**Depth micrometer, 0–200 mm**

**Who needs it and why**

Toolroom and inspection staff check the depth of holes, slots and steps at the machine. They need a hand-held mechanical depth micrometer that works without batteries.

**Targets**
- Range 0 to 200 mm, graduated in 0.01 mm.
- Reaches the bottom of a 5 mm hole at any depth in the range.
- Bridges an 80 mm opening with at least 5 mm of support at each side.
- Base stands between shoulders 20 mm apart and 15 mm high.
- Measuring force 5 to 10 N, whoever turns it.
- Any reading can be held by finger and thumb in one short movement.
- The user can correct the zero by at least 0.01 mm each way.
- Wear in the feed can be taken up without new pieces.
- Anything exchanged by hand comes away with less than 10 N, and does not drop out under its own weight.
- At most 340 g ready to measure, and at most 120 mm above the reference face when screwed down.
- Faces that touch the work: 56 HRC or harder.
- A hand leaning on the base with 100 N, at full depth, does no damage.
- Accuracy as asked of such gauges under DIN 863-2: head error within 3 µm, reference face flat within 2 µm.

**Use and environment**
- Indoors, daily, with oily hands and coolant mist.

**Volume**
- 3,000 a year.

**Shop and suppliers**
- We make precision hand tools. We have CNC turning and milling, presses, laser cutting, wire and strip forming, heat treatment, surface, cylindrical and centreless grinding, engraving and plating. Castings, mouldings and catalogue parts come from regular suppliers. We have no thread grinder and no lapping equipment.

## Design

## Design decisions

**1. Two hundred millimetres of depth under a 120 mm height limit.** A single long screw needs a 200 mm scale, which alone breaks the limit. I use a 25 mm screw and eight exchangeable rods, 50 to 225 mm long in steps of 25 mm. Screwed down, the gauge stands 105.5 mm above the sole. Four rods with a 50 mm screw would halve the set, but add at least 25 mm of height: 130.5 mm or more.

**2. Rods go in through the sole.** Loading from the top would need a hollow spindle and a cap to open at each change. Each rod would also be 62.5 mm longer, to reach the spindle's top. From below, a rod pushes into a socket in the spindle and stops on a 4 mm ball. The price is a retainer that must pass through the base.

**3. Rod diameter.** The rod must enter a 5 mm hole and carry 100 N while standing 200 mm out. At 4.46 mm it buckles at π²EI/4L² = 247 N, taken as fixed at the sole and free at the tip. A 3 mm rod would buckle at 51 N.

**4. Holding a rod without float.** A split ring of 0.38 mm wire sits in a groove near the rod's top. Mouths with 20° slopes close it on the way in and out. In the socket it spreads on the ramp of a detent and draws the rod on to the ball, with an estimated 1.1 N. The longest rod weighs 0.27 N (27.5 g). Pull-out is estimated at 6.5 N.

**5. One hundredth that the eye can read.** The thread is M8 × 0.5, so 50 thimble divisions give 0.01 mm each. At the 15.9 mm edge they are π × 15.9 / 50 = 1.0 mm apart, with lines 0.16 mm wide. A 1 mm pitch with 100 divisions would halve that spacing. The sleeve has ticks every 0.5 mm, with its zero at the top. Every fifth millimetre and every fifth division carries a figure; with ticks alone, a miscount could put a reading 5 mm or 0.05 mm out.

**6. A sole that spans, on a light base.** The base is O1 tool steel, 101.6 × 17 mm. It is 16.5 mm high at the centre, where the stem needs depth, and 10.5 mm at the wings. A plain block of full height would add about 68 g and bring the gauge to some 353 g. The stem's 12 mm seat leaves 2.5 mm of wall at each side.

**7. The stem is bonded.** A press fit would bend the finished sole; I estimate 0.02 mm. The spigot has 0.04 mm of play for retaining compound. A 100 N lean pulls on about 330 mm², or 0.3 MPa.

**8. The lock decides the spindle's length.** An M3.5 screw in the stem's collar presses the spindle's shank against its bore. Its axis is 31 mm above the sole, so at reading zero the spindle must still reach down to it. At 25 mm the spindle's end is therefore only 4.5 mm above the sole, which leaves the rod about 2 mm of straight guide in the base. A higher lock would lengthen the guide and the gauge alike. I accept the short guide, since some 16 mm of socket also steers the rod.

**9. A hard thread without a thread grinder.** Quenching a finished thread would distort it, and we could not regrind it. I start from ground 8 mm shaft with a 60 HRC skin and hard-turn the thread, which an outside firm then grinds to a true lead. Thread root and 7.36 mm shank lie within 0.32 mm of the bar's surface, in the skin. The nut is phosphor bronze. Its slit upper end is closed by a wear ring, which takes up play.

**10. A ratchet sets the force.** Eight face teeth with 30° ramps slip clockwise and drive anticlockwise. The spring gives 2.8 N with the teeth lifted. Slip torque is 2.8 N × 2.98 mm × tan(30° + 8.5°) = 6.6 N mm, plus about 1 N mm of friction at the spring: 7.6 N mm. The screw takes about 0.75 N mm per newton on the rod. With 2 N mm of drag in the nut, that leaves (7.6 − 2) / 0.75 = 7.5 N.

**11. Two ways to set zero.** The sleeve turns against a bowed leaf spring; 7.2° corrects 0.01 mm. It also slides 0.2 mm each way to bring its tick to the thimble's edge. For larger errors, the thimble is released from its cone on the spindle and reset. One hooked wrench serves sleeve, wear ring and ratchet stem.

## Making 3,000 a year

- **Base:** mill from flat bar, drill, harden, grind; the sole is lapped outside. The wings run into the centre with a 16 mm radius, for a large cutter.
- **Stem, sleeve, thimble:** turn from free-cutting steel, roll the knurls, engrave, plate in satin chrome. The stem's bores come from one chucking. The thimble is knurled while solid, then bored; its cone and edge are ground in one holding.
- **Spindle:** drill and tap the soft core, hard-turn, then grind shank, socket and cone; the thread is ground outside.
- **Nut and wear ring:** turn and thread; saw the nut's slits and mill the ring's slots.
- **Ratchet stem and bush:** turn 16MnCr5, mill the teeth, case-harden, keep the threads soft.
- **Knob and screws:** turn from bar; the volume is too low for heading.
- **Rods, 24,000 a year:** turn the ends of O1 bar, harden, grind centreless to one diameter, then grind nearly to length; the ends are lapped outside, to length as a set.
- **Springs and rod rings:** coil from wire; laser-cut and roll the leaf.
- **Wrench:** laser-cut 1 mm spring steel, blacken.
- **Bought:** the 4 mm bearing ball.

## Assembly

1. Bond the stem into the base on a mandrel through both bores, with the lock hole along a wing.
2. Lay the leaf spring in its pocket and slide the sleeve over it.
3. Press in the nut and screw on the wear ring.
4. Press the ball into the spindle with more than 100 N, to bed it. Oil the spindle, screw it in and set the drag to 2 N mm.
5. Seat the thimble and clamp it with the ratchet stem.
6. Press the bush into the knob, as now drawn; add knob, spring and ratchet screw.
7. Fit the lock screw.
8. Spring a ring on each rod, fit the shortest rod and set zero on a flat.

## Check against the brief

- **Range and graduation:** met; eight steps of 25 mm, read to 0.01 mm.
- **5 mm hole:** met; 4.46 mm.
- **80 mm opening:** met; 10.8 mm of support at each side.
- **20 mm shoulders:** met; 17 mm.
- **Measuring force:** missed, since a user may press the knob; 7.5 N calculated without a push, and still to be tested. Each newton of push on the knob adds about 4 N, so it must be twirled, not pressed: 1 N already gives 11.5 N. The toothed bush must slide in the knob but turn with it, so that the push goes past the teeth to the ratchet stem, and the ratchet screw must then hold the knob on; what still reaches the rod has to be tested. Still to be worked out are a key between the bush and the knob, whose wall is 0.9 mm, and a shoulder for the screw's head that leaves the spring its room. More than about 3.8 N mm of nut drag takes the force below 5 N.
- **Holding a reading:** to be tested; half a turn should free the lock, and its tip meets the shank from 0 to 25 mm.
- **Zero correction:** met; the sleeve has no stop in turning, so it goes past 7.2° each way.
- **Feed wear:** met by the wear ring, which can go down 1 mm more and so close the nut's slit end by up to 1 × 0.8 / 4.5 = 0.18 mm in diameter. The thimble must be backed off 8 mm past zero to reach it.
- **Exchange force:** to be tested; about 6.5 N to pull out and 1.1 N on to the ball. Rings of 0.4 mm wire would take about 8 N, and a dry one could just exceed 10 N; 0.38 mm wire has 0.95⁴ = 0.81 of the force.
- **Mass:** met; about 285 g with the shortest rod and 307 g with the longest.
- **Height:** met; 105.5 mm.
- **Hardness:** to be tested after heat treatment of base and rods.
- **100 N lean:** to be tested. The rod has margin, but the ball presses on the rod's flat with about 4 GPa, near the limit for hardened contacts, and its floor is in the spindle's soft core.
- **DIN 863-2 accuracy:** to be tested. Hard-turning alone would keep the lathe's lead error, and grinding alone would leave the sole and rods 5 to 10 µm from true. An outside firm therefore grinds the thread, to 2 µm of lead error over 25 mm, and laps the sole, flat within 1 µm, and the rods' ends, which adds to the price. A thimble edge 0.02 mm off centre adds up to 2 × 0.02 / 7.95 × 500 / 2π = 0.4 µm. That makes 2.4 µm against 3 µm at the head, and 1 µm against 2 µm at the sole.
- **Mist and oily hands:** to be tested. There are no seals, and base, rods and spindle need an oil film.

The model that follows doesn't yet have the changed ratchet. Please hold the gauge back until the ratchet is right and the ground thread and lapped faces have been measured.

design.py (build123d, millimetres) builds the pieces and their assembly, and ends with product, the parts list, where each made piece names the folder of its shop programs. Its other words: bodies: what moves as one, the first standing still; joins: how the copies of a body hold; joints: a tree, each at 0 in the pose drawn; after: joints that move first; holds_by: the pair that keeps a setting, or hand, or load; stops: copies that meet at the end of a range; followers: pushed along until they touch; springs: their two ends; order: each copy with the way it comes from, and how far; show: about six seconds of the product at work; stands: false if it is held, hung or bolted down; comes_out: pulls right out; beside: lies by the product; in_place: wound, tied or threaded where it sits; yearly: how many are made in a year; spec: the ratings, loads, sizes and flows of such a product; turn: leaves its place by turning.

FILE: design.py
"""Depth micrometer, 0-200 mm by 0.01 mm, with eight rods that load through the base."""

from math import acos, asin, atan, ceil, cos, degrees, pi, radians, sin, sqrt, tan

from build123d import *


# Range and fits
STROKE, PITCH, DIVISIONS, RODS = 25, 0.5, 50, 8
OVERRUN = 0.5  # travel past 25 mm, until the thimble meets the nut
RUN, TIGHT = 0.04, 0.03  # play and interference, both on the shaft
EDGE = 0.3

# Rolled knurls, ticks and wrench holes
KNURL_LAND, KNURL_HELIX, KNURL_VEE = 0.4, 30, 140  # the vee is measured along the axis
TICK_DEPTH, TICK_VEE, LONG_EVERY = 0.14, 60, 5
TICK_W = 2 * TICK_DEPTH * tan(radians(TICK_VEE / 2))
FIGURE_W, FIGURE_STEP, FIGURE_DEPTH, FIGURE_GAP = 0.7, 1.1, 0.2, 0.6  # engraved in straight bars, as wide as a tick
FIGURE_BARS = {"a": (0, 1), "b": (0.5, 0.5), "c": (0.5, -0.5), "d": (0, -1), "e": (-0.5, -0.5), "f": (-0.5, 0.5), "g": (0, 0)}
DIGITS = {"0": "abcdef", "1": "bc", "2": "abged", "3": "abgcd", "4": "fgbc", "5": "afgcd"}  # all that the scales need
WRENCH_D = 1.6

# Base
BASE_L, BASE_W, BASE_H = 101.6, 17, 16.5
WING_H, CROWN_L, SWEEP_R = 10.5, 17.5, 16
GUIDE_D = 4.5
SWEEP_X = CROWN_L / 2 + SWEEP_R * sin(acos(1 - (BASE_H - WING_H) / SWEEP_R))
WELL_D, WELL_Z, SEAT_D, SEAT_Z = 8, 3.7, 12, 6  # room for the spindle, and the stem's seat
LEAD_IN = 0.5  # for the stem
MOUTH_D, MOUTH_SLOPE = 5.1, 20  # at both ends of the guide and on the socket, to close a rod's ring
MOUTH_L = (MOUTH_D - GUIDE_D) / 2 / tan(radians(MOUTH_SLOPE))
GUIDE = [(MOUTH_D, 0), (GUIDE_D, MOUTH_L), (GUIDE_D, WELL_Z - MOUTH_L), (MOUTH_D, WELL_Z)]

# Stem and lock
COLLAR_D, COLLAR_H, COLLAR_KNURL_H, COLLAR_TEETH = 16.2, 20, 19.6, 60
SPIGOT_L, BARREL_D, STEM_H = 9.5, 13, 52
BOND = 0.04  # play for retaining compound: the spigot slips in and leaves the ground sole unstrained
SHANK_D, SHANK_GUIDE_H, CLEAR_D, NUT_BORE_L = 7.4, 25, 8.5, 9
POCKET_W, POCKET_L, POCKET_X, POCKET_Z = 6, 19, 5.1, 32  # for the sleeve spring
LOCK_Z, LOCK_M, LOCK_PITCH, LOCK_SHANK_L = 14.5, 3.5, 0.6, 8.1
LOCK_HEAD_D, LOCK_HEAD_L, LOCK_BACK, LOCK_FRONT = 9, 4.5, 0.5, 1.2
FLUTES, FLUTE_DEPTH = 36, 0.25  # the head's straight knurl
LOCK_TIP_D = 2.4  # a soft flat that bears on the hardened shank

# Sleeve and its spring
SLEEVE_D, SLEEVE_HOLE_Z = 14.8, 1.5
SLEEVE_PLAY = 0.06  # on the barrel
SLEEVE_SET = 0.2  # it is set this far up or down, to bring its ticks to the thimble's edge
SLEEVE_Z, SLEEVE_L = COLLAR_H + SLEEVE_SET, STEM_H - COLLAR_H - 2 * SLEEVE_SET
HALF_ARC, WHOLE_ARC, LONG_ARC = 12, 16, 24  # degrees that the sleeve's ticks span
FIGURE_ARC = 35  # degrees from the datum line to the middle of the sleeve's figures
LEAF_T, LEAF_W, LEAF_SPAN, LEAF_FREE = 0.6, 5, 16, 8  # bowed 8 degrees further than it sits: 60 N on the sleeve
LEAF_RISE = sqrt(BARREL_D**2 - LEAF_W**2) / 2 - POCKET_X - LEAF_T
LEAF_R = LEAF_SPAN**2 / (8 * LEAF_RISE) + LEAF_RISE / 2
LEAF_ARC = 2 * degrees(asin(LEAF_SPAN / 2 / LEAF_R))

# Thimble
THIMBLE_Z, THIMBLE_L, THIMBLE_D = 39.5, 48.5, 17.4
BEVEL_D, BEVEL_L, SHORT_TICK, LONG_TICK = 15.9, 5.8, 3.2, 5.2
GRIP_D, GRIP_FROM, GRIP_TO, GRIP_TEETH, THIMBLE_TOP_D = 18.2, 26, 47.6, 48, 14
SKIRT_D, CAP_T = 15.1, 7
BEVEL_ANGLE = degrees(atan((THIMBLE_D - BEVEL_D) / 2 / BEVEL_L))
SCALE_Z = THIMBLE_Z - BASE_H - SLEEVE_Z  # the 25 mm tick, above the sleeve's foot

# Spindle nut and wear ring
FEED_M, RELIEF = 8, 1.5  # M8 x 0.5, and the width of thread reliefs
NUT_D, NUT_SEAT_L, FLANGE_D, FLANGE_T = 10, 8, 14, 1
NUT_CLEAR_D = 8.2  # no thread where the press fit closes the bore
NUT_H = THIMBLE_Z + THIMBLE_L - CAP_T - OVERRUN - BASE_H - STEM_H
RING_M, NOSE_D, NOSE_TIP_D, NOSE_L = 11, 10.2, 9.4, 4.5
SLIT_W, SLIT_L = 0.5, 9
RING_Z, RING_H, RING_TAP_L, RING_BORE_L = 2, 9.5, 6.9, 7.7  # nine threads carry its 50 N
RING_SLOT_W, RING_SLOT_DEPTH = 1.5, 1.2  # at its foot, which the thimble uncovers first

SPINDLE_Z, SHANK_L, NECK_D = 4.5, 40, 7.2
CONE_D, CONE_TAPER, CONE_GAP = 7.9, 1 / 5, 0.5  # the thimble's cone overhangs the spindle's at both ends
CONE_Z = THIMBLE_Z + THIMBLE_L - CAP_T + CONE_GAP - SPINDLE_Z
SPINDLE_L = CONE_Z + CAP_T - 2 * CONE_GAP
CONE_FOOT_D, CONE_TIP_D = CONE_D - CONE_TAPER * CONE_GAP, CONE_D - CONE_TAPER * (CAP_T - CONE_GAP)
BALL_D, BALL_SEAT_D, BALL_Z, SOCKET_L = 4, 3.98, 22.5, 21
BALL_FLOOR = BALL_Z + BALL_D / 2
STUD_M, STUD_PITCH, STUD_L, STUD_NECK_D = 4, 0.7, 6.5, 3
STUD_TAP_L, STUD_HOLE_L = 7.5, 9.5

# Ratchet
RATCHET_D, RATCHET_H, RATCHET_HOLE_Z, RATCHET_HOLE_ANGLE, SEAM = 8.8, 3.6, 2, 222, 0.2
KNOB_D, KNOB_L, KNOB_NECK_L, KNOB_TEETH = 9.6, 13.7, 3.4, 40
KNOB_BORE, KNOB_TOP_BORE, KNOB_PLAY = 7, 6, 0.1
BOSS_D, BOSS_H, RECESS_D, RECESS_DEPTH = KNOB_BORE - KNOB_PLAY, 6.5, 5, 0.3
TEETH, TOOTH_H, TOOTH_ARC, RAMP = 8, 0.35, 13, 30  # arc: from upright flank to the ramp's middle
BUSH_L, BUSH_BORE, BUSH_LEAD, BUSH_TIGHT = 3.6, 3.6, 0.6, 0.025
KNOB_STEP = BOSS_H + TOOTH_H + BUSH_L - RATCHET_H - SEAM  # the bush is pressed up to this shoulder
COIL_D, COIL_WIRE, COIL_TURNS, COIL_L, COIL_FREE = 5, 0.4, 3, 4.3, 7.1  # slips at 7.6 N mm: 2 for the nut's drag, and 7.5 N on the rod
PIN_D, PIN_M, PIN_PITCH, PIN_THREAD_L, PIN_NECK_D, PIN_NECK_L = 3.4, 2.5, 0.45, 4, 1.9, 1
PIN_TAP_L, PIN_HOLE_L = 4.7, 5.4
PIN_HEAD_D, PIN_HEAD_L, SLOT_W, SLOT_DEPTH = KNOB_TOP_BORE - KNOB_PLAY, 2.5, 1, 0.9
PIN_L = RECESS_DEPTH + TOOTH_H + BUSH_L + COIL_L

ROD_D = GUIDE_D - RUN
ROD_L = SPINDLE_Z + BALL_Z - BALL_D / 2 + STROKE  # the shortest is flush with the sole at zero
ROD_TIP_D, ROD_CONE_L, ROD_HEAD_L = 3, 2.5, 3.5
GROOVE_D, GROOVE_W = 3.65, 0.5  # its square walls push the ring through the mouths
CLIP_WIRE, CLIP_D, CLIP_ARC = 0.38, 4.7, 300  # the ring is drawn free
CLIP_Z = -ROD_HEAD_L - CLIP_WIRE / 2

# Detent in the socket: the ring spreads on its ramp and draws the rod on to the ball with 1.1 N; 6.5 N pull it out
DETENT_D, DETENT_LAND, CLIP_SEATED_D = 4.8, 0.8, 4.6
DETENT_RAMP = (DETENT_D - GUIDE_D) / 2 / tan(radians(MOUTH_SLOPE))
DETENT_Z = (BALL_Z - BALL_D / 2 + CLIP_Z - CLIP_WIRE / 2 * tan(radians(MOUTH_SLOPE / 2))
            - (CLIP_SEATED_D - GUIDE_D) / 2 / tan(radians(MOUTH_SLOPE)))
SOCKET = [(MOUTH_D, 0), (GUIDE_D, MOUTH_L), (GUIDE_D, DETENT_Z), (DETENT_D, DETENT_Z + DETENT_RAMP),
          (DETENT_D, DETENT_Z + DETENT_RAMP + DETENT_LAND), (GUIDE_D, DETENT_Z + 2 * DETENT_RAMP + DETENT_LAND), (GUIDE_D, SOCKET_L)]

# Wrench: one hook for the sleeve and the wear ring, one for the ratchet stem
WRENCH_L, WRENCH_W, WRENCH_T = 55, 6, 1
HOOK_W, HOOK_PLAY, HOOK_PIN_W, HOOK_PIN_L = 3.5, 0.2, 1, 0.9


def section(*points):
    """Half the section of a turned piece, from (diameter, height) points."""
    with BuildSketch(Plane.XZ) as half:
        Polygon(*[(d / 2, z) for d, z in points], align=None)
    return half.sketch


def drill_point(d, angle=140):
    return d / 2 / tan(radians(angle / 2))


def nose_d(z):
    """Diameter of the nut's cone at a height above its flange's underside."""
    return NOSE_TIP_D + (NOSE_D - NOSE_TIP_D) * (NUT_H - z) / NOSE_L


def knurl_sizes(d, teeth):
    """Distance between rows of diamonds, and depth of the grooves."""
    rise = pi * d / teeth / 2 / tan(radians(KNURL_HELIX))
    return rise, rise / tan(radians(KNURL_VEE / 2))


def knurl(d, z0, z1, teeth):
    """A raised band of diamond knurl, chamfered at both ends; its grooves cross at height 0."""
    rise, depth = knurl_sizes(d, teeth)
    rows, columns = range(ceil(z0 / rise) - 2, ceil(z1 / rise) + 2), range(2 * teeth)

    def corner(i, j):
        r = d / 2 if (i + j) % 2 else d / 2 - depth
        return r * cos(pi * i / teeth), r * sin(pi * i / teeth), j * rise

    outlines = [[corner(i, j) for i in columns] for j in (rows[0], rows[-1])]
    for j in rows[:-1]:
        for i in columns:
            low, high = (i + 1, i) if (i + j) % 2 else (i, i + 1)
            groove = [corner(low, j), corner(high, j + 1)]
            outlines += [[*groove, corner(high, j)], [*groove, corner(low, j + 1)]]
    core, land = d - 2 * KNURL_LAND, KNURL_LAND
    with BuildPart() as band:
        revolve(section((core, z0), (d + 2 * land, z0 + 2 * land), (d + 2 * land, z1 - 2 * land), (core, z1)), Axis.Z)
        add(Solid(Shell([Face(Wire.make_polygon(o)) for o in outlines])), mode=Mode.INTERSECT)
    return band.part


def tick(length):
    """An engraved line that runs up the face x = 0."""
    with BuildPart() as line:
        with BuildSketch():
            Polygon((-TICK_DEPTH, 0), (TICK_DEPTH, -TICK_W), (TICK_DEPTH, TICK_W), align=None)
        extrude(amount=length)
    return line.part


def figure(number):
    """An engraved number, upright and centred on the face x = 0."""
    digits = str(number)
    with BuildPart() as cut:
        with BuildSketch(Plane.YZ):
            for k, digit in enumerate(digits):
                for bar in DIGITS[digit]:
                    y, z = FIGURE_BARS[bar]
                    with Locations(((k - (len(digits) - 1) / 2) * FIGURE_STEP + y * FIGURE_W, z * FIGURE_W)):
                        if bar in "adg":
                            Rectangle(FIGURE_W + TICK_W, TICK_W)
                        else:
                            Rectangle(TICK_W, FIGURE_W + TICK_W)
        extrude(amount=FIGURE_DEPTH, both=True)
    return cut.part


def sleeve_ticks():
    """Height and arc from the datum line of each tick: millimetres to one side, halves to the other."""
    wholes = [(SCALE_Z + k, WHOLE_ARC if k % LONG_EVERY else LONG_ARC) for k in range(STROKE + 1)]
    return wholes + [(SCALE_Z + k + PITCH, -HALF_ARC) for k in range(STROKE)]


def ratchet_teeth(z):
    """A ring of face teeth whose ramps rise clockwise."""
    with BuildPart() as tooth:
        revolve(section((RECESS_D, z), (BOSS_D, z), (BOSS_D, z + TOOTH_H), (RECESS_D, z + TOOTH_H)), Axis.Z, 360 / TEETH)
        split(bisect_by=Plane(Rot(0, 0, TOOTH_ARC) * Pos(0, 0, z + TOOTH_H / 2) * Rot(-RAMP, 0, 0)), keep=Keep.BOTTOM)
    return [Rot(0, 0, k * 360 / TEETH) * tooth.part for k in range(TEETH)]


def make_base():
    with BuildPart() as base:
        with BuildSketch(Plane.XZ):
            with BuildLine():
                Polyline((CROWN_L / 2, BASE_H), (0, BASE_H), (0, 0), (BASE_L / 2, 0))
                RadiusArc((BASE_L / 2, 0), (BASE_L / 2 - WING_H, WING_H), -WING_H)
                Line((BASE_L / 2 - WING_H, WING_H), (SWEEP_X, WING_H))
                RadiusArc((SWEEP_X, WING_H), (CROWN_L / 2, BASE_H), SWEEP_R)
            make_face()
            mirror(about=Plane.YZ)
        extrude(amount=BASE_W / 2, both=True)
        chamfer(base.faces().filter_by(Axis.Y).edges(), EDGE)
        revolve(section(
            (0, 0), *GUIDE, (WELL_D, WELL_Z), (WELL_D, SEAT_Z - drill_point(SEAT_D - WELL_D)), (SEAT_D, SEAT_Z),
            (SEAT_D, BASE_H - LEAD_IN), (SEAT_D + 2 * LEAD_IN, BASE_H), (0, BASE_H)), Axis.Z, mode=Mode.SUBTRACT)
    return base.part


def make_stem():
    spigot, barrel, core = SEAT_D - BOND, BARREL_D - SLEEVE_PLAY, COLLAR_D - 2 * KNURL_LAND
    seat_z = STEM_H - NUT_BORE_L
    with BuildPart() as stem:
        revolve(section(
            (SHANK_D, -SPIGOT_L), (spigot - 2 * EDGE, -SPIGOT_L), (spigot, EDGE - SPIGOT_L), (spigot, 0), (core, 0),
            (core, COLLAR_KNURL_H), (SLEEVE_D, COLLAR_H), (barrel, COLLAR_H),
            (barrel, STEM_H - EDGE), (barrel - 2 * EDGE, STEM_H), (NUT_D + 2 * EDGE, STEM_H), (NUT_D, STEM_H - EDGE),
            (NUT_D, seat_z), (CLEAR_D, seat_z), (CLEAR_D, SHANK_GUIDE_H),
            (SHANK_D, SHANK_GUIDE_H - drill_point(CLEAR_D - SHANK_D))), Axis.Z)
        with BuildSketch(Plane.YZ.offset(POCKET_X)), Locations((0, POCKET_Z)):
            SlotOverall(POCKET_L, POCKET_W, rotation=90)
        extrude(amount=BARREL_D, mode=Mode.SUBTRACT)
        add(knurl(COLLAR_D, 0, COLLAR_KNURL_H, COLLAR_TEETH))
        with Locations(Pos(COLLAR_D / 2, 0, LOCK_Z) * Rot(0, 90, 0)):
            Hole(LOCK_M / 2, COLLAR_D / 2)
    return stem.part


def make_sleeve():
    with BuildPart() as sleeve:
        revolve(section(
            (BARREL_D + 2 * EDGE, 0), (SLEEVE_D, 0), (SLEEVE_D, SLEEVE_L - EDGE), (SLEEVE_D - 2 * EDGE, SLEEVE_L),
            (BARREL_D, SLEEVE_L), (BARREL_D, EDGE)), Axis.Z)
        with Locations(Pos(0, -SLEEVE_D / 2, SLEEVE_HOLE_Z) * Rot(90, 0, 0)):
            Hole(WRENCH_D / 2, SLEEVE_D / 2)
        # The datum line and the scale lie opposite the wrench hole
        add(Rot(0, 0, 90) * Pos(SLEEVE_D / 2, 0, SCALE_Z - 1) * tick(STROKE + 2), mode=Mode.SUBTRACT)
        mouth = SLEEVE_D + 2 * TICK_DEPTH
        vee = section((SLEEVE_D - 2 * TICK_DEPTH, 0), (mouth, -TICK_W), (mouth, TICK_W))
        add([Pos(0, 0, z) * Rot(0, 0, 90 + min(arc, 0)) * revolve(vee, Axis.Z, abs(arc), mode=Mode.PRIVATE)
             for z, arc in sleeve_ticks()], mode=Mode.SUBTRACT)
        add([Rot(0, 0, 90 + FIGURE_ARC) * Pos(SLEEVE_D / 2, 0, SCALE_Z + k) * figure(STROKE - k)
             for k in range(0, STROKE + 1, LONG_EVERY)], mode=Mode.SUBTRACT)
    return sleeve.part


def make_sleeve_spring():
    with BuildPart() as leaf:
        with BuildSketch(Plane.YZ), Locations((0, LEAF_T / 2)):
            Rectangle(LEAF_W, LEAF_T)
        revolve(axis=Axis((0, 0, -LEAF_R), (0, 1, 0)), revolution_arc=LEAF_ARC / 2)
        mirror(about=Plane.YZ)
    return leaf.part


def make_nut():
    seat, neck_z = NUT_D + TIGHT, FLANGE_T + RELIEF
    with BuildPart() as nut:
        revolve(section(
            (FEED_M, drill_point(NUT_CLEAR_D - FEED_M)), (NUT_CLEAR_D, 0), (NUT_CLEAR_D, -NUT_SEAT_L),
            (seat - EDGE, -NUT_SEAT_L), (seat, 2 * EDGE - NUT_SEAT_L), (seat, 0), (FLANGE_D, 0),
            (FLANGE_D, FLANGE_T), (NOSE_D, FLANGE_T), (NOSE_D, neck_z), (RING_M, neck_z),
            (RING_M, NUT_H - NOSE_L - (RING_M - NOSE_D) / 2), (NOSE_D, NUT_H - NOSE_L), (NOSE_TIP_D, NUT_H), (FEED_M, NUT_H)), Axis.Z)
        with BuildSketch(Plane.XY.offset(NUT_H)):
            Rectangle(FLANGE_D, SLIT_W)
            Rectangle(SLIT_W, FLANGE_D)
        extrude(amount=-SLIT_L, mode=Mode.SUBTRACT)
    return nut.part


def make_wear_ring():
    with BuildPart() as ring:
        revolve(section(
            (RING_M, 0), (FLANGE_D - 2 * EDGE, 0), (FLANGE_D, EDGE), (FLANGE_D, RING_H), (nose_d(RING_Z + RING_H), RING_H),
            (nose_d(RING_Z + RING_BORE_L), RING_BORE_L), (RING_M - PITCH, RING_BORE_L), (RING_M - PITCH, RING_TAP_L),
            (RING_M, RING_TAP_L)), Axis.Z)
        Box(2 * FLANGE_D, RING_SLOT_W, 2 * RING_SLOT_DEPTH, mode=Mode.SUBTRACT)
    return ring.part


def make_spindle():
    shank, core, top = SHANK_D - RUN, STUD_M - STUD_PITCH, SPINDLE_L
    with BuildPart() as spindle:
        revolve(section(
            (shank - 2 * EDGE, 0), (shank, EDGE), (shank, SHANK_L - (FEED_M - shank) / 2), (FEED_M, SHANK_L),
            (FEED_M, CONE_Z - RELIEF), (NECK_D, CONE_Z - RELIEF), (NECK_D, CONE_Z), (CONE_FOOT_D, CONE_Z),
            (CONE_TIP_D, top), (STUD_M, top), (STUD_M, top - STUD_TAP_L), (core, top - STUD_TAP_L),
            (core, top - STUD_HOLE_L), (0, top - STUD_HOLE_L - drill_point(core)),
            (0, BALL_FLOOR), (BALL_SEAT_D, BALL_FLOOR), (BALL_SEAT_D, SOCKET_L), *SOCKET[::-1]), Axis.Z)
    return spindle.part


def make_thimble():
    cap_z = THIMBLE_L - CAP_T
    with BuildPart() as thimble:
        revolve(section(
            (SKIRT_D, 0), (BEVEL_D, 0), (THIMBLE_D, BEVEL_L), (THIMBLE_D, GRIP_TO), (THIMBLE_TOP_D, THIMBLE_L),
            (CONE_D - CONE_TAPER * CAP_T, THIMBLE_L), (CONE_D, cap_z), (SKIRT_D, cap_z)), Axis.Z)
        bevel = Pos(BEVEL_D / 2, 0, 0) * Rot(0, BEVEL_ANGLE, 0) * Pos(0, 0, -EDGE)
        short, long = bevel * tick(SHORT_TICK + EDGE), bevel * tick(LONG_TICK + EDGE)
        add([Rot(0, 0, 90 + k * 360 / DIVISIONS) * (short if k % LONG_EVERY else long) for k in range(DIVISIONS)], mode=Mode.SUBTRACT)
        add([Rot(0, 0, 90 + k * 360 / DIVISIONS) * Pos(THIMBLE_D / 2, 0, BEVEL_L + FIGURE_GAP + FIGURE_W) * figure(k)
             for k in range(0, DIVISIONS, LONG_EVERY)], mode=Mode.SUBTRACT)
        add(knurl(GRIP_D, GRIP_FROM, GRIP_TO, GRIP_TEETH))
    return thimble.part


def make_ratchet_stem():
    floor, core = BOSS_H - RECESS_DEPTH, PIN_M - PIN_PITCH
    with BuildPart() as stem:
        revolve(section(
            (0, -STUD_L), (STUD_NECK_D, -STUD_L), (STUD_M, (STUD_M - STUD_NECK_D) / 2 - STUD_L), (STUD_M, -RELIEF),
            (STUD_NECK_D, -RELIEF), (STUD_NECK_D, 0), (RATCHET_D, 0), (RATCHET_D, RATCHET_H), (BOSS_D, RATCHET_H),
            (BOSS_D, BOSS_H), (RECESS_D, BOSS_H), (RECESS_D, floor), (PIN_M, floor), (PIN_M, floor - PIN_TAP_L),
            (core, floor - PIN_TAP_L), (core, floor - PIN_HOLE_L), (0, floor - PIN_HOLE_L - drill_point(core))), Axis.Z)
        add(ratchet_teeth(BOSS_H))
        with Locations(Pos(RATCHET_D / 2, 0, RATCHET_HOLE_Z) * Rot(0, 90, 0)):
            Hole(WRENCH_D / 2, WRENCH_D)
    return stem.part

def make_ratchet_bush():
    seat = KNOB_BORE + BUSH_TIGHT
    with BuildPart() as bush:
        revolve(section(
            (BUSH_BORE, -BUSH_L), (seat - 2 * BUSH_LEAD * tan(radians(MOUTH_SLOPE)), -BUSH_L), (seat, BUSH_LEAD - BUSH_L), (seat, -BUSH_LEAD),
            (BOSS_D, -BUSH_LEAD / 2), (BOSS_D, 0), (RECESS_D, 0), (RECESS_D, -RECESS_DEPTH), (BUSH_BORE, -RECESS_DEPTH)), Axis.Z)
        add(ratchet_teeth(0))
    return bush.part


def make_ratchet_knob():
    with BuildPart() as knob:
        revolve(section(
            (KNOB_BORE, 0), (RATCHET_D, 0), (RATCHET_D, KNOB_L), (KNOB_TOP_BORE, KNOB_L), (KNOB_TOP_BORE, KNOB_STEP),
            (KNOB_BORE, KNOB_STEP)), Axis.Z)
        add(knurl(KNOB_D, KNOB_NECK_L, KNOB_L, KNOB_TEETH))
    return knob.part


def make_ratchet_spring():
    with BuildPart() as spring:
        with BuildSketch():
            Circle(COIL_D / 2)
            Circle(COIL_D / 2 - COIL_WIRE, mode=Mode.SUBTRACT)
        extrude(amount=COIL_L)
    return spring.part


def make_ratchet_screw():
    top = PIN_L + PIN_HEAD_L
    with BuildPart() as screw:
        revolve(section(
            (0, -PIN_THREAD_L), (PIN_NECK_D, -PIN_THREAD_L), (PIN_M, EDGE - PIN_THREAD_L), (PIN_M, -PIN_NECK_L),
            (PIN_NECK_D, -PIN_NECK_L), (PIN_NECK_D, 0), (PIN_D, 0), (PIN_D, PIN_L), (PIN_HEAD_D, PIN_L), (PIN_HEAD_D, top - EDGE),
            (PIN_HEAD_D - 2 * EDGE, top), (0, top)), Axis.Z)
        with Locations((0, 0, top)):
            Box(2 * PIN_HEAD_D, SLOT_W, 2 * SLOT_DEPTH, mode=Mode.SUBTRACT)
    return screw.part


def make_lock_screw():
    top = LOCK_SHANK_L + LOCK_HEAD_L
    with BuildPart() as screw:
        revolve(section(
            (0, 0), (LOCK_TIP_D, 0), (LOCK_M, (LOCK_M - LOCK_TIP_D) / 2), (LOCK_M, LOCK_SHANK_L),
            (LOCK_HEAD_D - 2 * LOCK_BACK, LOCK_SHANK_L), (LOCK_HEAD_D, LOCK_SHANK_L + LOCK_BACK),
            (LOCK_HEAD_D, top - LOCK_FRONT), (LOCK_HEAD_D - 2 * LOCK_FRONT, top), (0, top)), Axis.Z)
        with BuildSketch(Plane.XY.offset(LOCK_SHANK_L)), PolarLocations(LOCK_HEAD_D / 2, FLUTES):
            RegularPolygon(FLUTE_DEPTH, 4)
        extrude(amount=LOCK_HEAD_L, mode=Mode.SUBTRACT)
    return screw.part

def make_rod(step):
    """Rod number step (0 to 7) reads from 25 x step mm; its origin is the flat that meets the ball."""
    length, groove_z = ROD_L + step * STROKE, -ROD_HEAD_L - GROOVE_W
    with BuildPart() as rod:
        revolve(section(
            (0, 0), (ROD_TIP_D, 0), (ROD_D, -ROD_CONE_L), (ROD_D, -ROD_HEAD_L), (GROOVE_D, -ROD_HEAD_L),
            (GROOVE_D, groove_z), (ROD_D, groove_z), (ROD_D, -length), (0, -length)), Axis.Z)
    return rod.part


def make_rod_ring():
    with BuildPart() as ring:
        with BuildSketch(Plane.XZ), Locations(((CLIP_D - CLIP_WIRE) / 2, 0)):
            Circle(CLIP_WIRE / 2)
        revolve(axis=Axis.Z, revolution_arc=CLIP_ARC)
    return ring.part


def make_wrench():
    with BuildPart() as wrench:
        with BuildSketch():
            Rectangle(WRENCH_L, WRENCH_W)
            for turn, d in ((0, SLEEVE_D), (180, RATCHET_D)):
                r = (d + HOOK_PLAY) / 2
                with BuildLine(mode=Mode.PRIVATE) as hook:
                    CenterArc((0, 0), r + HOOK_W / 2, 90, 90)
                with Locations(Rot(0, 0, turn) * Pos(WRENCH_L / 2, 0)):
                    SlotArc(hook.edge(), HOOK_W)
                    Circle(r, mode=Mode.SUBTRACT)
                    with Locations((0, r)):
                        Rectangle(HOOK_PIN_W, 2 * HOOK_PIN_L)
        extrude(amount=WRENCH_T)
    return wrench.part


def make_ball():
    with BuildPart() as ball:
        Sphere(BALL_D / 2)
    return ball.part


PAST = 18
SOLE_Z = STROKE + PITCH * PAST / 360
STEM_Z, NUT_Z = SOLE_Z + BASE_H, SOLE_Z + BASE_H + STEM_H
RATCHET_Z = STROKE + THIMBLE_Z + THIMBLE_L
COIL_Z = RATCHET_Z + BOSS_H + TOOTH_H + BUSH_L
SPARE_GAP, SPARE_Y = 10, 40

if __name__ == "__main__":
    feed = Pos(0, 0, STROKE) * Rot(0, 0, -PAST)
    ratchet = Pos(0, 0, RATCHET_Z) * Rot(0, 0, RATCHET_HOLE_ANGLE - PAST)
    rods = [feed * Pos(0, 0, ROD_L - STROKE)]
    rods += [Pos((k - RODS / 2) * SPARE_GAP, SPARE_Y, ROD_D / 2) * Rot(90, 0, 0) for k in range(1, RODS)]
    rod_ring = make_rod_ring()
    assembly = Compound(children=[
        Pos(0, 0, SOLE_Z) * make_base(),  # Base-1
        Pos(0, 0, STEM_Z) * make_stem(),  # Stem-1
        Pos(POCKET_X + LEAF_RISE, 0, STEM_Z + POCKET_Z) * Rot(0, 90, 0) * make_sleeve_spring(),  # Sleeve spring-1
        Pos(0, 0, STEM_Z + SLEEVE_Z) * make_sleeve(),  # Sleeve-1
        Pos(0, 0, NUT_Z) * make_nut(),  # Nut-1
        Pos(0, 0, NUT_Z + RING_Z) * make_wear_ring(),  # Wear ring-1
        feed * Pos(0, 0, SPINDLE_Z) * make_spindle(),  # Spindle-1
        feed * Pos(0, 0, SPINDLE_Z + BALL_Z) * make_ball(),  # Ball-1
        feed * Pos(0, 0, THIMBLE_Z) * make_thimble(),  # Thimble-1
        ratchet * make_ratchet_stem(),  # Ratchet stem-1
        ratchet * Pos(0, 0, BOSS_H + TOOTH_H) * Rot(0, 0, 2 * TOOTH_ARC) * Rot(180, 0, 0) * make_ratchet_bush(),  # Ratchet bush-1
        ratchet * Pos(0, 0, RATCHET_H + SEAM) * make_ratchet_knob(),  # Ratchet knob-1
        Pos(0, 0, COIL_Z) * make_ratchet_spring(),  # Ratchet spring-1
        ratchet * Pos(0, 0, BOSS_H - RECESS_DEPTH) * make_ratchet_screw(),  # Ratchet screw-1
        Pos((SHANK_D - RUN) / 2, 0, STEM_Z + LOCK_Z) * Rot(0, 90, 0) * make_lock_screw(),  # Lock screw-1
        rods[0] * make_rod(0),  # Rod 25-1
        rods[1] * make_rod(1),  # Rod 50-1
        rods[2] * make_rod(2),  # Rod 75-1
        rods[3] * make_rod(3),  # Rod 100-1
        rods[4] * make_rod(4),  # Rod 125-1
        rods[5] * make_rod(5),  # Rod 150-1
        rods[6] * make_rod(6),  # Rod 175-1
        rods[7] * make_rod(7),  # Rod 200-1
        *[rod * Pos(0, 0, CLIP_Z) * Rot(0, 0, 90 - CLIP_ARC / 2) * rod_ring for rod in rods],  # Rod ring
        Pos(-(RODS + 1) / 2 * SPARE_GAP, SPARE_Y + WRENCH_L / 2, 0) * Rot(0, 0, 90) * make_wrench(),  # Wrench-1
    ])

CHROME, STEEL = "satin chrome", "steel"
FREE_CUTTING, TOOL_STEEL, CASE_STEEL = "free-cutting steel 11SMnPb30", "tool steel O1", "case-hardening steel 16MnCr5"
CARBON_STEEL, SHAFT_STEEL = "steel C45", "hardened shaft steel"
ROD_NAMES = [f"Rod {STROKE * (k + 1)}" for k in range(RODS)]
SPARES = [[f"{ROD_NAMES[k]}-1", f"Rod ring-{k + 1}"] for k in range(1, RODS)]
UP, DOWN, SIDE = [0, 0, 1], [0, 0, -1], [1, 0, 0]
TURNS = 360 / PITCH  # degrees for each mm
AT_ZERO, AT_STOP = PAST + STROKE * TURNS, PAST - OVERRUN * TURNS
AT_RING = AT_ZERO + 8 * TURNS  # backed off past zero, the thimble uncovers the wear ring's slots
BACKLASH = 360 / TEETH - 2 * TOOTH_ARC  # anticlockwise, until the upright flanks drive


def made(folder, material, finish, *threads, **words):
    """A piece; each thread is (male, diameter, pitch, from, to)."""
    planned = [dict(zip(("male", "d", "pitch", "from", "to"), t)) for t in threads]
    return {"folder": folder, "material": material, "finish": finish, "threads": planned, **words}


def span(z0, z1):
    return [0, 0, z0], [0, 0, z1]


product = {
    "name": "Depth micrometer 0-200 mm",
    "yearly": 3000,
    "pieces": {
        "Base": made("base", TOOL_STEEL, STEEL),
        "Stem": made("stem", FREE_CUTTING, CHROME, (False, LOCK_M, LOCK_PITCH, [COLLAR_D / 2, 0, LOCK_Z], [SHANK_D / 2, 0, LOCK_Z])),
        "Sleeve spring": made("sleeve_spring", "spring steel", STEEL, flexible=True),
        "Sleeve": made("sleeve", FREE_CUTTING, CHROME),
        "Nut": made("nut", "phosphor bronze", "bronze", (False, FEED_M, PITCH, *span(NUT_H, 0)),
                    (True, RING_M, PITCH, *span(NUT_H - NOSE_L, FLANGE_T + RELIEF))),
        "Wear ring": made("wear_ring", FREE_CUTTING, "blackened steel", (False, RING_M, PITCH, *span(0, RING_TAP_L))),
        "Spindle": made("spindle", SHAFT_STEEL, STEEL, (True, FEED_M, PITCH, *span(SHANK_L, CONE_Z - RELIEF)),
                        (False, STUD_M, STUD_PITCH, *span(SPINDLE_L, SPINDLE_L - STUD_TAP_L))),
        "Ball": {"bought": f"BALL {BALL_D}"},
        "Thimble": made("thimble", FREE_CUTTING, CHROME),
        "Ratchet stem": made("ratchet_stem", CASE_STEEL, CHROME, (True, STUD_M, STUD_PITCH, *span(-STUD_L, -RELIEF)),
                             (False, PIN_M, PIN_PITCH, *span(BOSS_H - RECESS_DEPTH, BOSS_H - RECESS_DEPTH - PIN_TAP_L))),
        "Ratchet bush": made("ratchet_bush", CASE_STEEL, STEEL),
        "Ratchet knob": made("ratchet_knob", CARBON_STEEL, CHROME),
        "Ratchet spring": made("ratchet_spring", "spring steel", STEEL),
        "Ratchet screw": made("ratchet_screw", FREE_CUTTING, CHROME, (True, PIN_M, PIN_PITCH, *span(-PIN_THREAD_L, -PIN_NECK_L))),
        "Lock screw": made("lock_screw", CARBON_STEEL, CHROME, (True, LOCK_M, LOCK_PITCH, *span(0, LOCK_SHANK_L - RELIEF))),
        **{name: made(name.lower().replace(" ", "_"), TOOL_STEEL, STEEL) for name in ROD_NAMES},
        "Rod ring": made("rod_ring", "spring steel", STEEL, flexible=True),
        "Wrench": made("wrench", "spring steel", "blackened steel"),
    },
    "bodies": {
        "frame": ["Base-1", "Stem-1", "Sleeve spring-1", "Nut-1"],
        "wear ring": ["Wear ring-1"],
        "sleeve": ["Sleeve-1"],
        "spindle": ["Spindle-1", "Ball-1", "Thimble-1", "Ratchet stem-1", "Ratchet screw-1", "Ratchet spring-1"],
        "knob": ["Ratchet knob-1", "Ratchet bush-1"],
        "lock screw": ["Lock screw-1"],
        "rod": ["Rod 25-1", "Rod ring-1"],
    },
    "joins": [["Stem-1", "Base-1", "glue"], ["Nut-1", "Stem-1", "press"], ["Ball-1", "Spindle-1", "press"],
              ["Ratchet bush-1", "Ratchet knob-1", "press"]],
    "joints": [
        {"name": "lock", "type": "screw", "on": "frame", "moves": "lock screw", "at": [0, 0, STEM_Z + LOCK_Z], "axis": SIDE,
         "pitch": LOCK_PITCH, "range": [0, 8 * 360], "comes_out": True},
        {"name": "feed", "type": "screw", "on": "frame", "moves": "spindle", "at": [0, 0, NUT_Z], "axis": UP, "pitch": PITCH,
         "range": [AT_STOP, (CONE_Z - SHANK_L) * TURNS], "after": {"lock": 180}, "comes_out": True,
         "holds_by": ["Lock screw-1", "Spindle-1"]},
        {"name": "wear", "type": "screw", "on": "frame", "moves": "wear ring", "at": [0, 0, NUT_Z + RING_Z], "axis": UP, "pitch": PITCH,
         "range": [-180, (NUT_H - NOSE_L - RING_Z) * TURNS], "after": {"lock": 180, "feed": AT_RING}, "comes_out": True},
        {"name": "ratchet", "type": "turn-slide", "on": "spindle", "moves": "knob", "at": [0, 0, COIL_Z], "axis": UP,
         "range": {"turn": [-360, BACKLASH], "slide": [0, TOOTH_H]}},
        {"name": "zero", "type": "turn-slide", "on": "frame", "moves": "sleeve", "at": [0, 0, STEM_Z + POCKET_Z], "axis": UP,
         "range": {"slide": [-SLEEVE_SET, SLEEVE_SET]}, "holds_by": ["Sleeve spring-1", "Sleeve-1"]},
        # The rod can also be twisted against its ring's friction
        {"name": "rod change", "type": "slide", "on": "spindle", "moves": "rod", "at": [0, 0, SOLE_Z], "axis": DOWN,
         "range": [0, ROD_L - STROKE], "comes_out": True, "holds_by": ["Rod ring-1", "Spindle-1"]},
    ],
    "stops": [{"joint": "feed", "at": AT_STOP, "between": ["Thimble-1", "Nut-1"]},
              {"joint": "lock", "at": 0, "between": ["Lock screw-1", "Spindle-1"]},
              {"joint": "ratchet.turn", "at": BACKLASH, "between": ["Ratchet bush-1", "Ratchet stem-1"]},
              {"joint": "zero.slide", "at": -SLEEVE_SET, "between": ["Sleeve-1", "Stem-1"]},
              {"joint": "zero.slide", "at": SLEEVE_SET, "between": ["Sleeve-1", "Nut-1"]},
              {"joint": "rod change", "at": 0, "between": ["Rod 25-1", "Ball-1"]}],
    "followers": [{"joint": "ratchet.slide", "between": ["Ratchet bush-1", "Ratchet stem-1"], "toward": -1}],
    "springs": [{"copy": "Ratchet spring-1", "from": ["knob", [0, 0, COIL_Z]], "to": ["spindle", [0, 0, COIL_Z + COIL_L]]}],
    "order": [
        {"put": ["Base-1"]},
        {"put": ["Stem-1"], "from": UP, "travel": 15},
        {"put": ["Sleeve spring-1"], "from": SIDE, "travel": 10},
        {"put": ["Sleeve-1"], "from": UP, "travel": 40},
        {"put": ["Nut-1"], "from": UP, "travel": 12},
        {"put": ["Wear ring-1"], "from": UP, "travel": 14},
        {"group": "spindle", "steps": [{"put": ["Spindle-1"]}, {"put": ["Ball-1"], "from": DOWN, "travel": 30}]},
        {"put": ["@spindle"], "from": UP, "travel": 80},
        {"put": ["Thimble-1"], "from": UP, "travel": 52},
        {"put": ["Ratchet stem-1"], "from": UP, "travel": 10},
        {"group": "knob", "steps": [{"put": ["Ratchet knob-1"]}, {"put": ["Ratchet bush-1"], "from": DOWN, "travel": 8}]},
        {"put": ["@knob"], "from": UP, "travel": 8},
        {"put": ["Ratchet spring-1"], "from": UP, "travel": 10},
        {"put": ["Ratchet screw-1"], "from": UP, "travel": 18},
        {"put": ["Lock screw-1"], "from": SIDE, "travel": 10},
        {"group": "rod", "steps": [{"put": ["Rod 25-1"]}, {"put": ["Rod ring-1"], "in_place": "opened"}]},
        {"put": ["@rod"], "from": DOWN, "travel": 30},
        {"put": [rod for rod, _ in SPARES] + ["Wrench-1"], "from": UP, "travel": 10},
        {"put": [ring for _, ring in SPARES], "in_place": "opened"},
    ],
    "show": [
        {"move": {"lock": 180}, "seconds": 0.5},
        {"move": {"feed": AT_ZERO}, "seconds": 2},
        {"move": {"feed": AT_ZERO - 20 * TURNS}, "seconds": 2},
        {"move": {"ratchet.turn": -360}, "seconds": 1.2, "steady": True},
        {"move": {"lock": 0}, "seconds": 0.5},
    ],
    "stands": False,  # held in the hand
    "beside": [copy for pair in SPARES for copy in pair] + ["Wrench-1"],
    "spec": {"loads": [
        {"on": "Rod 25-1", "newtons": 100, "way": UP, "at": [0, 0, 0]},  # a hand leaning on the base; measuring takes 5 to 10 N
        {"on": "Thimble-1", "newtons": 100, "way": SIDE, "at": [-GRIP_D / 2, 0, RATCHET_Z - CAP_T]},
        {"joint": "lock", "newton_metres": 0.2},
        {"joint": "feed", "newton_metres": 0.7},
    ]},
}
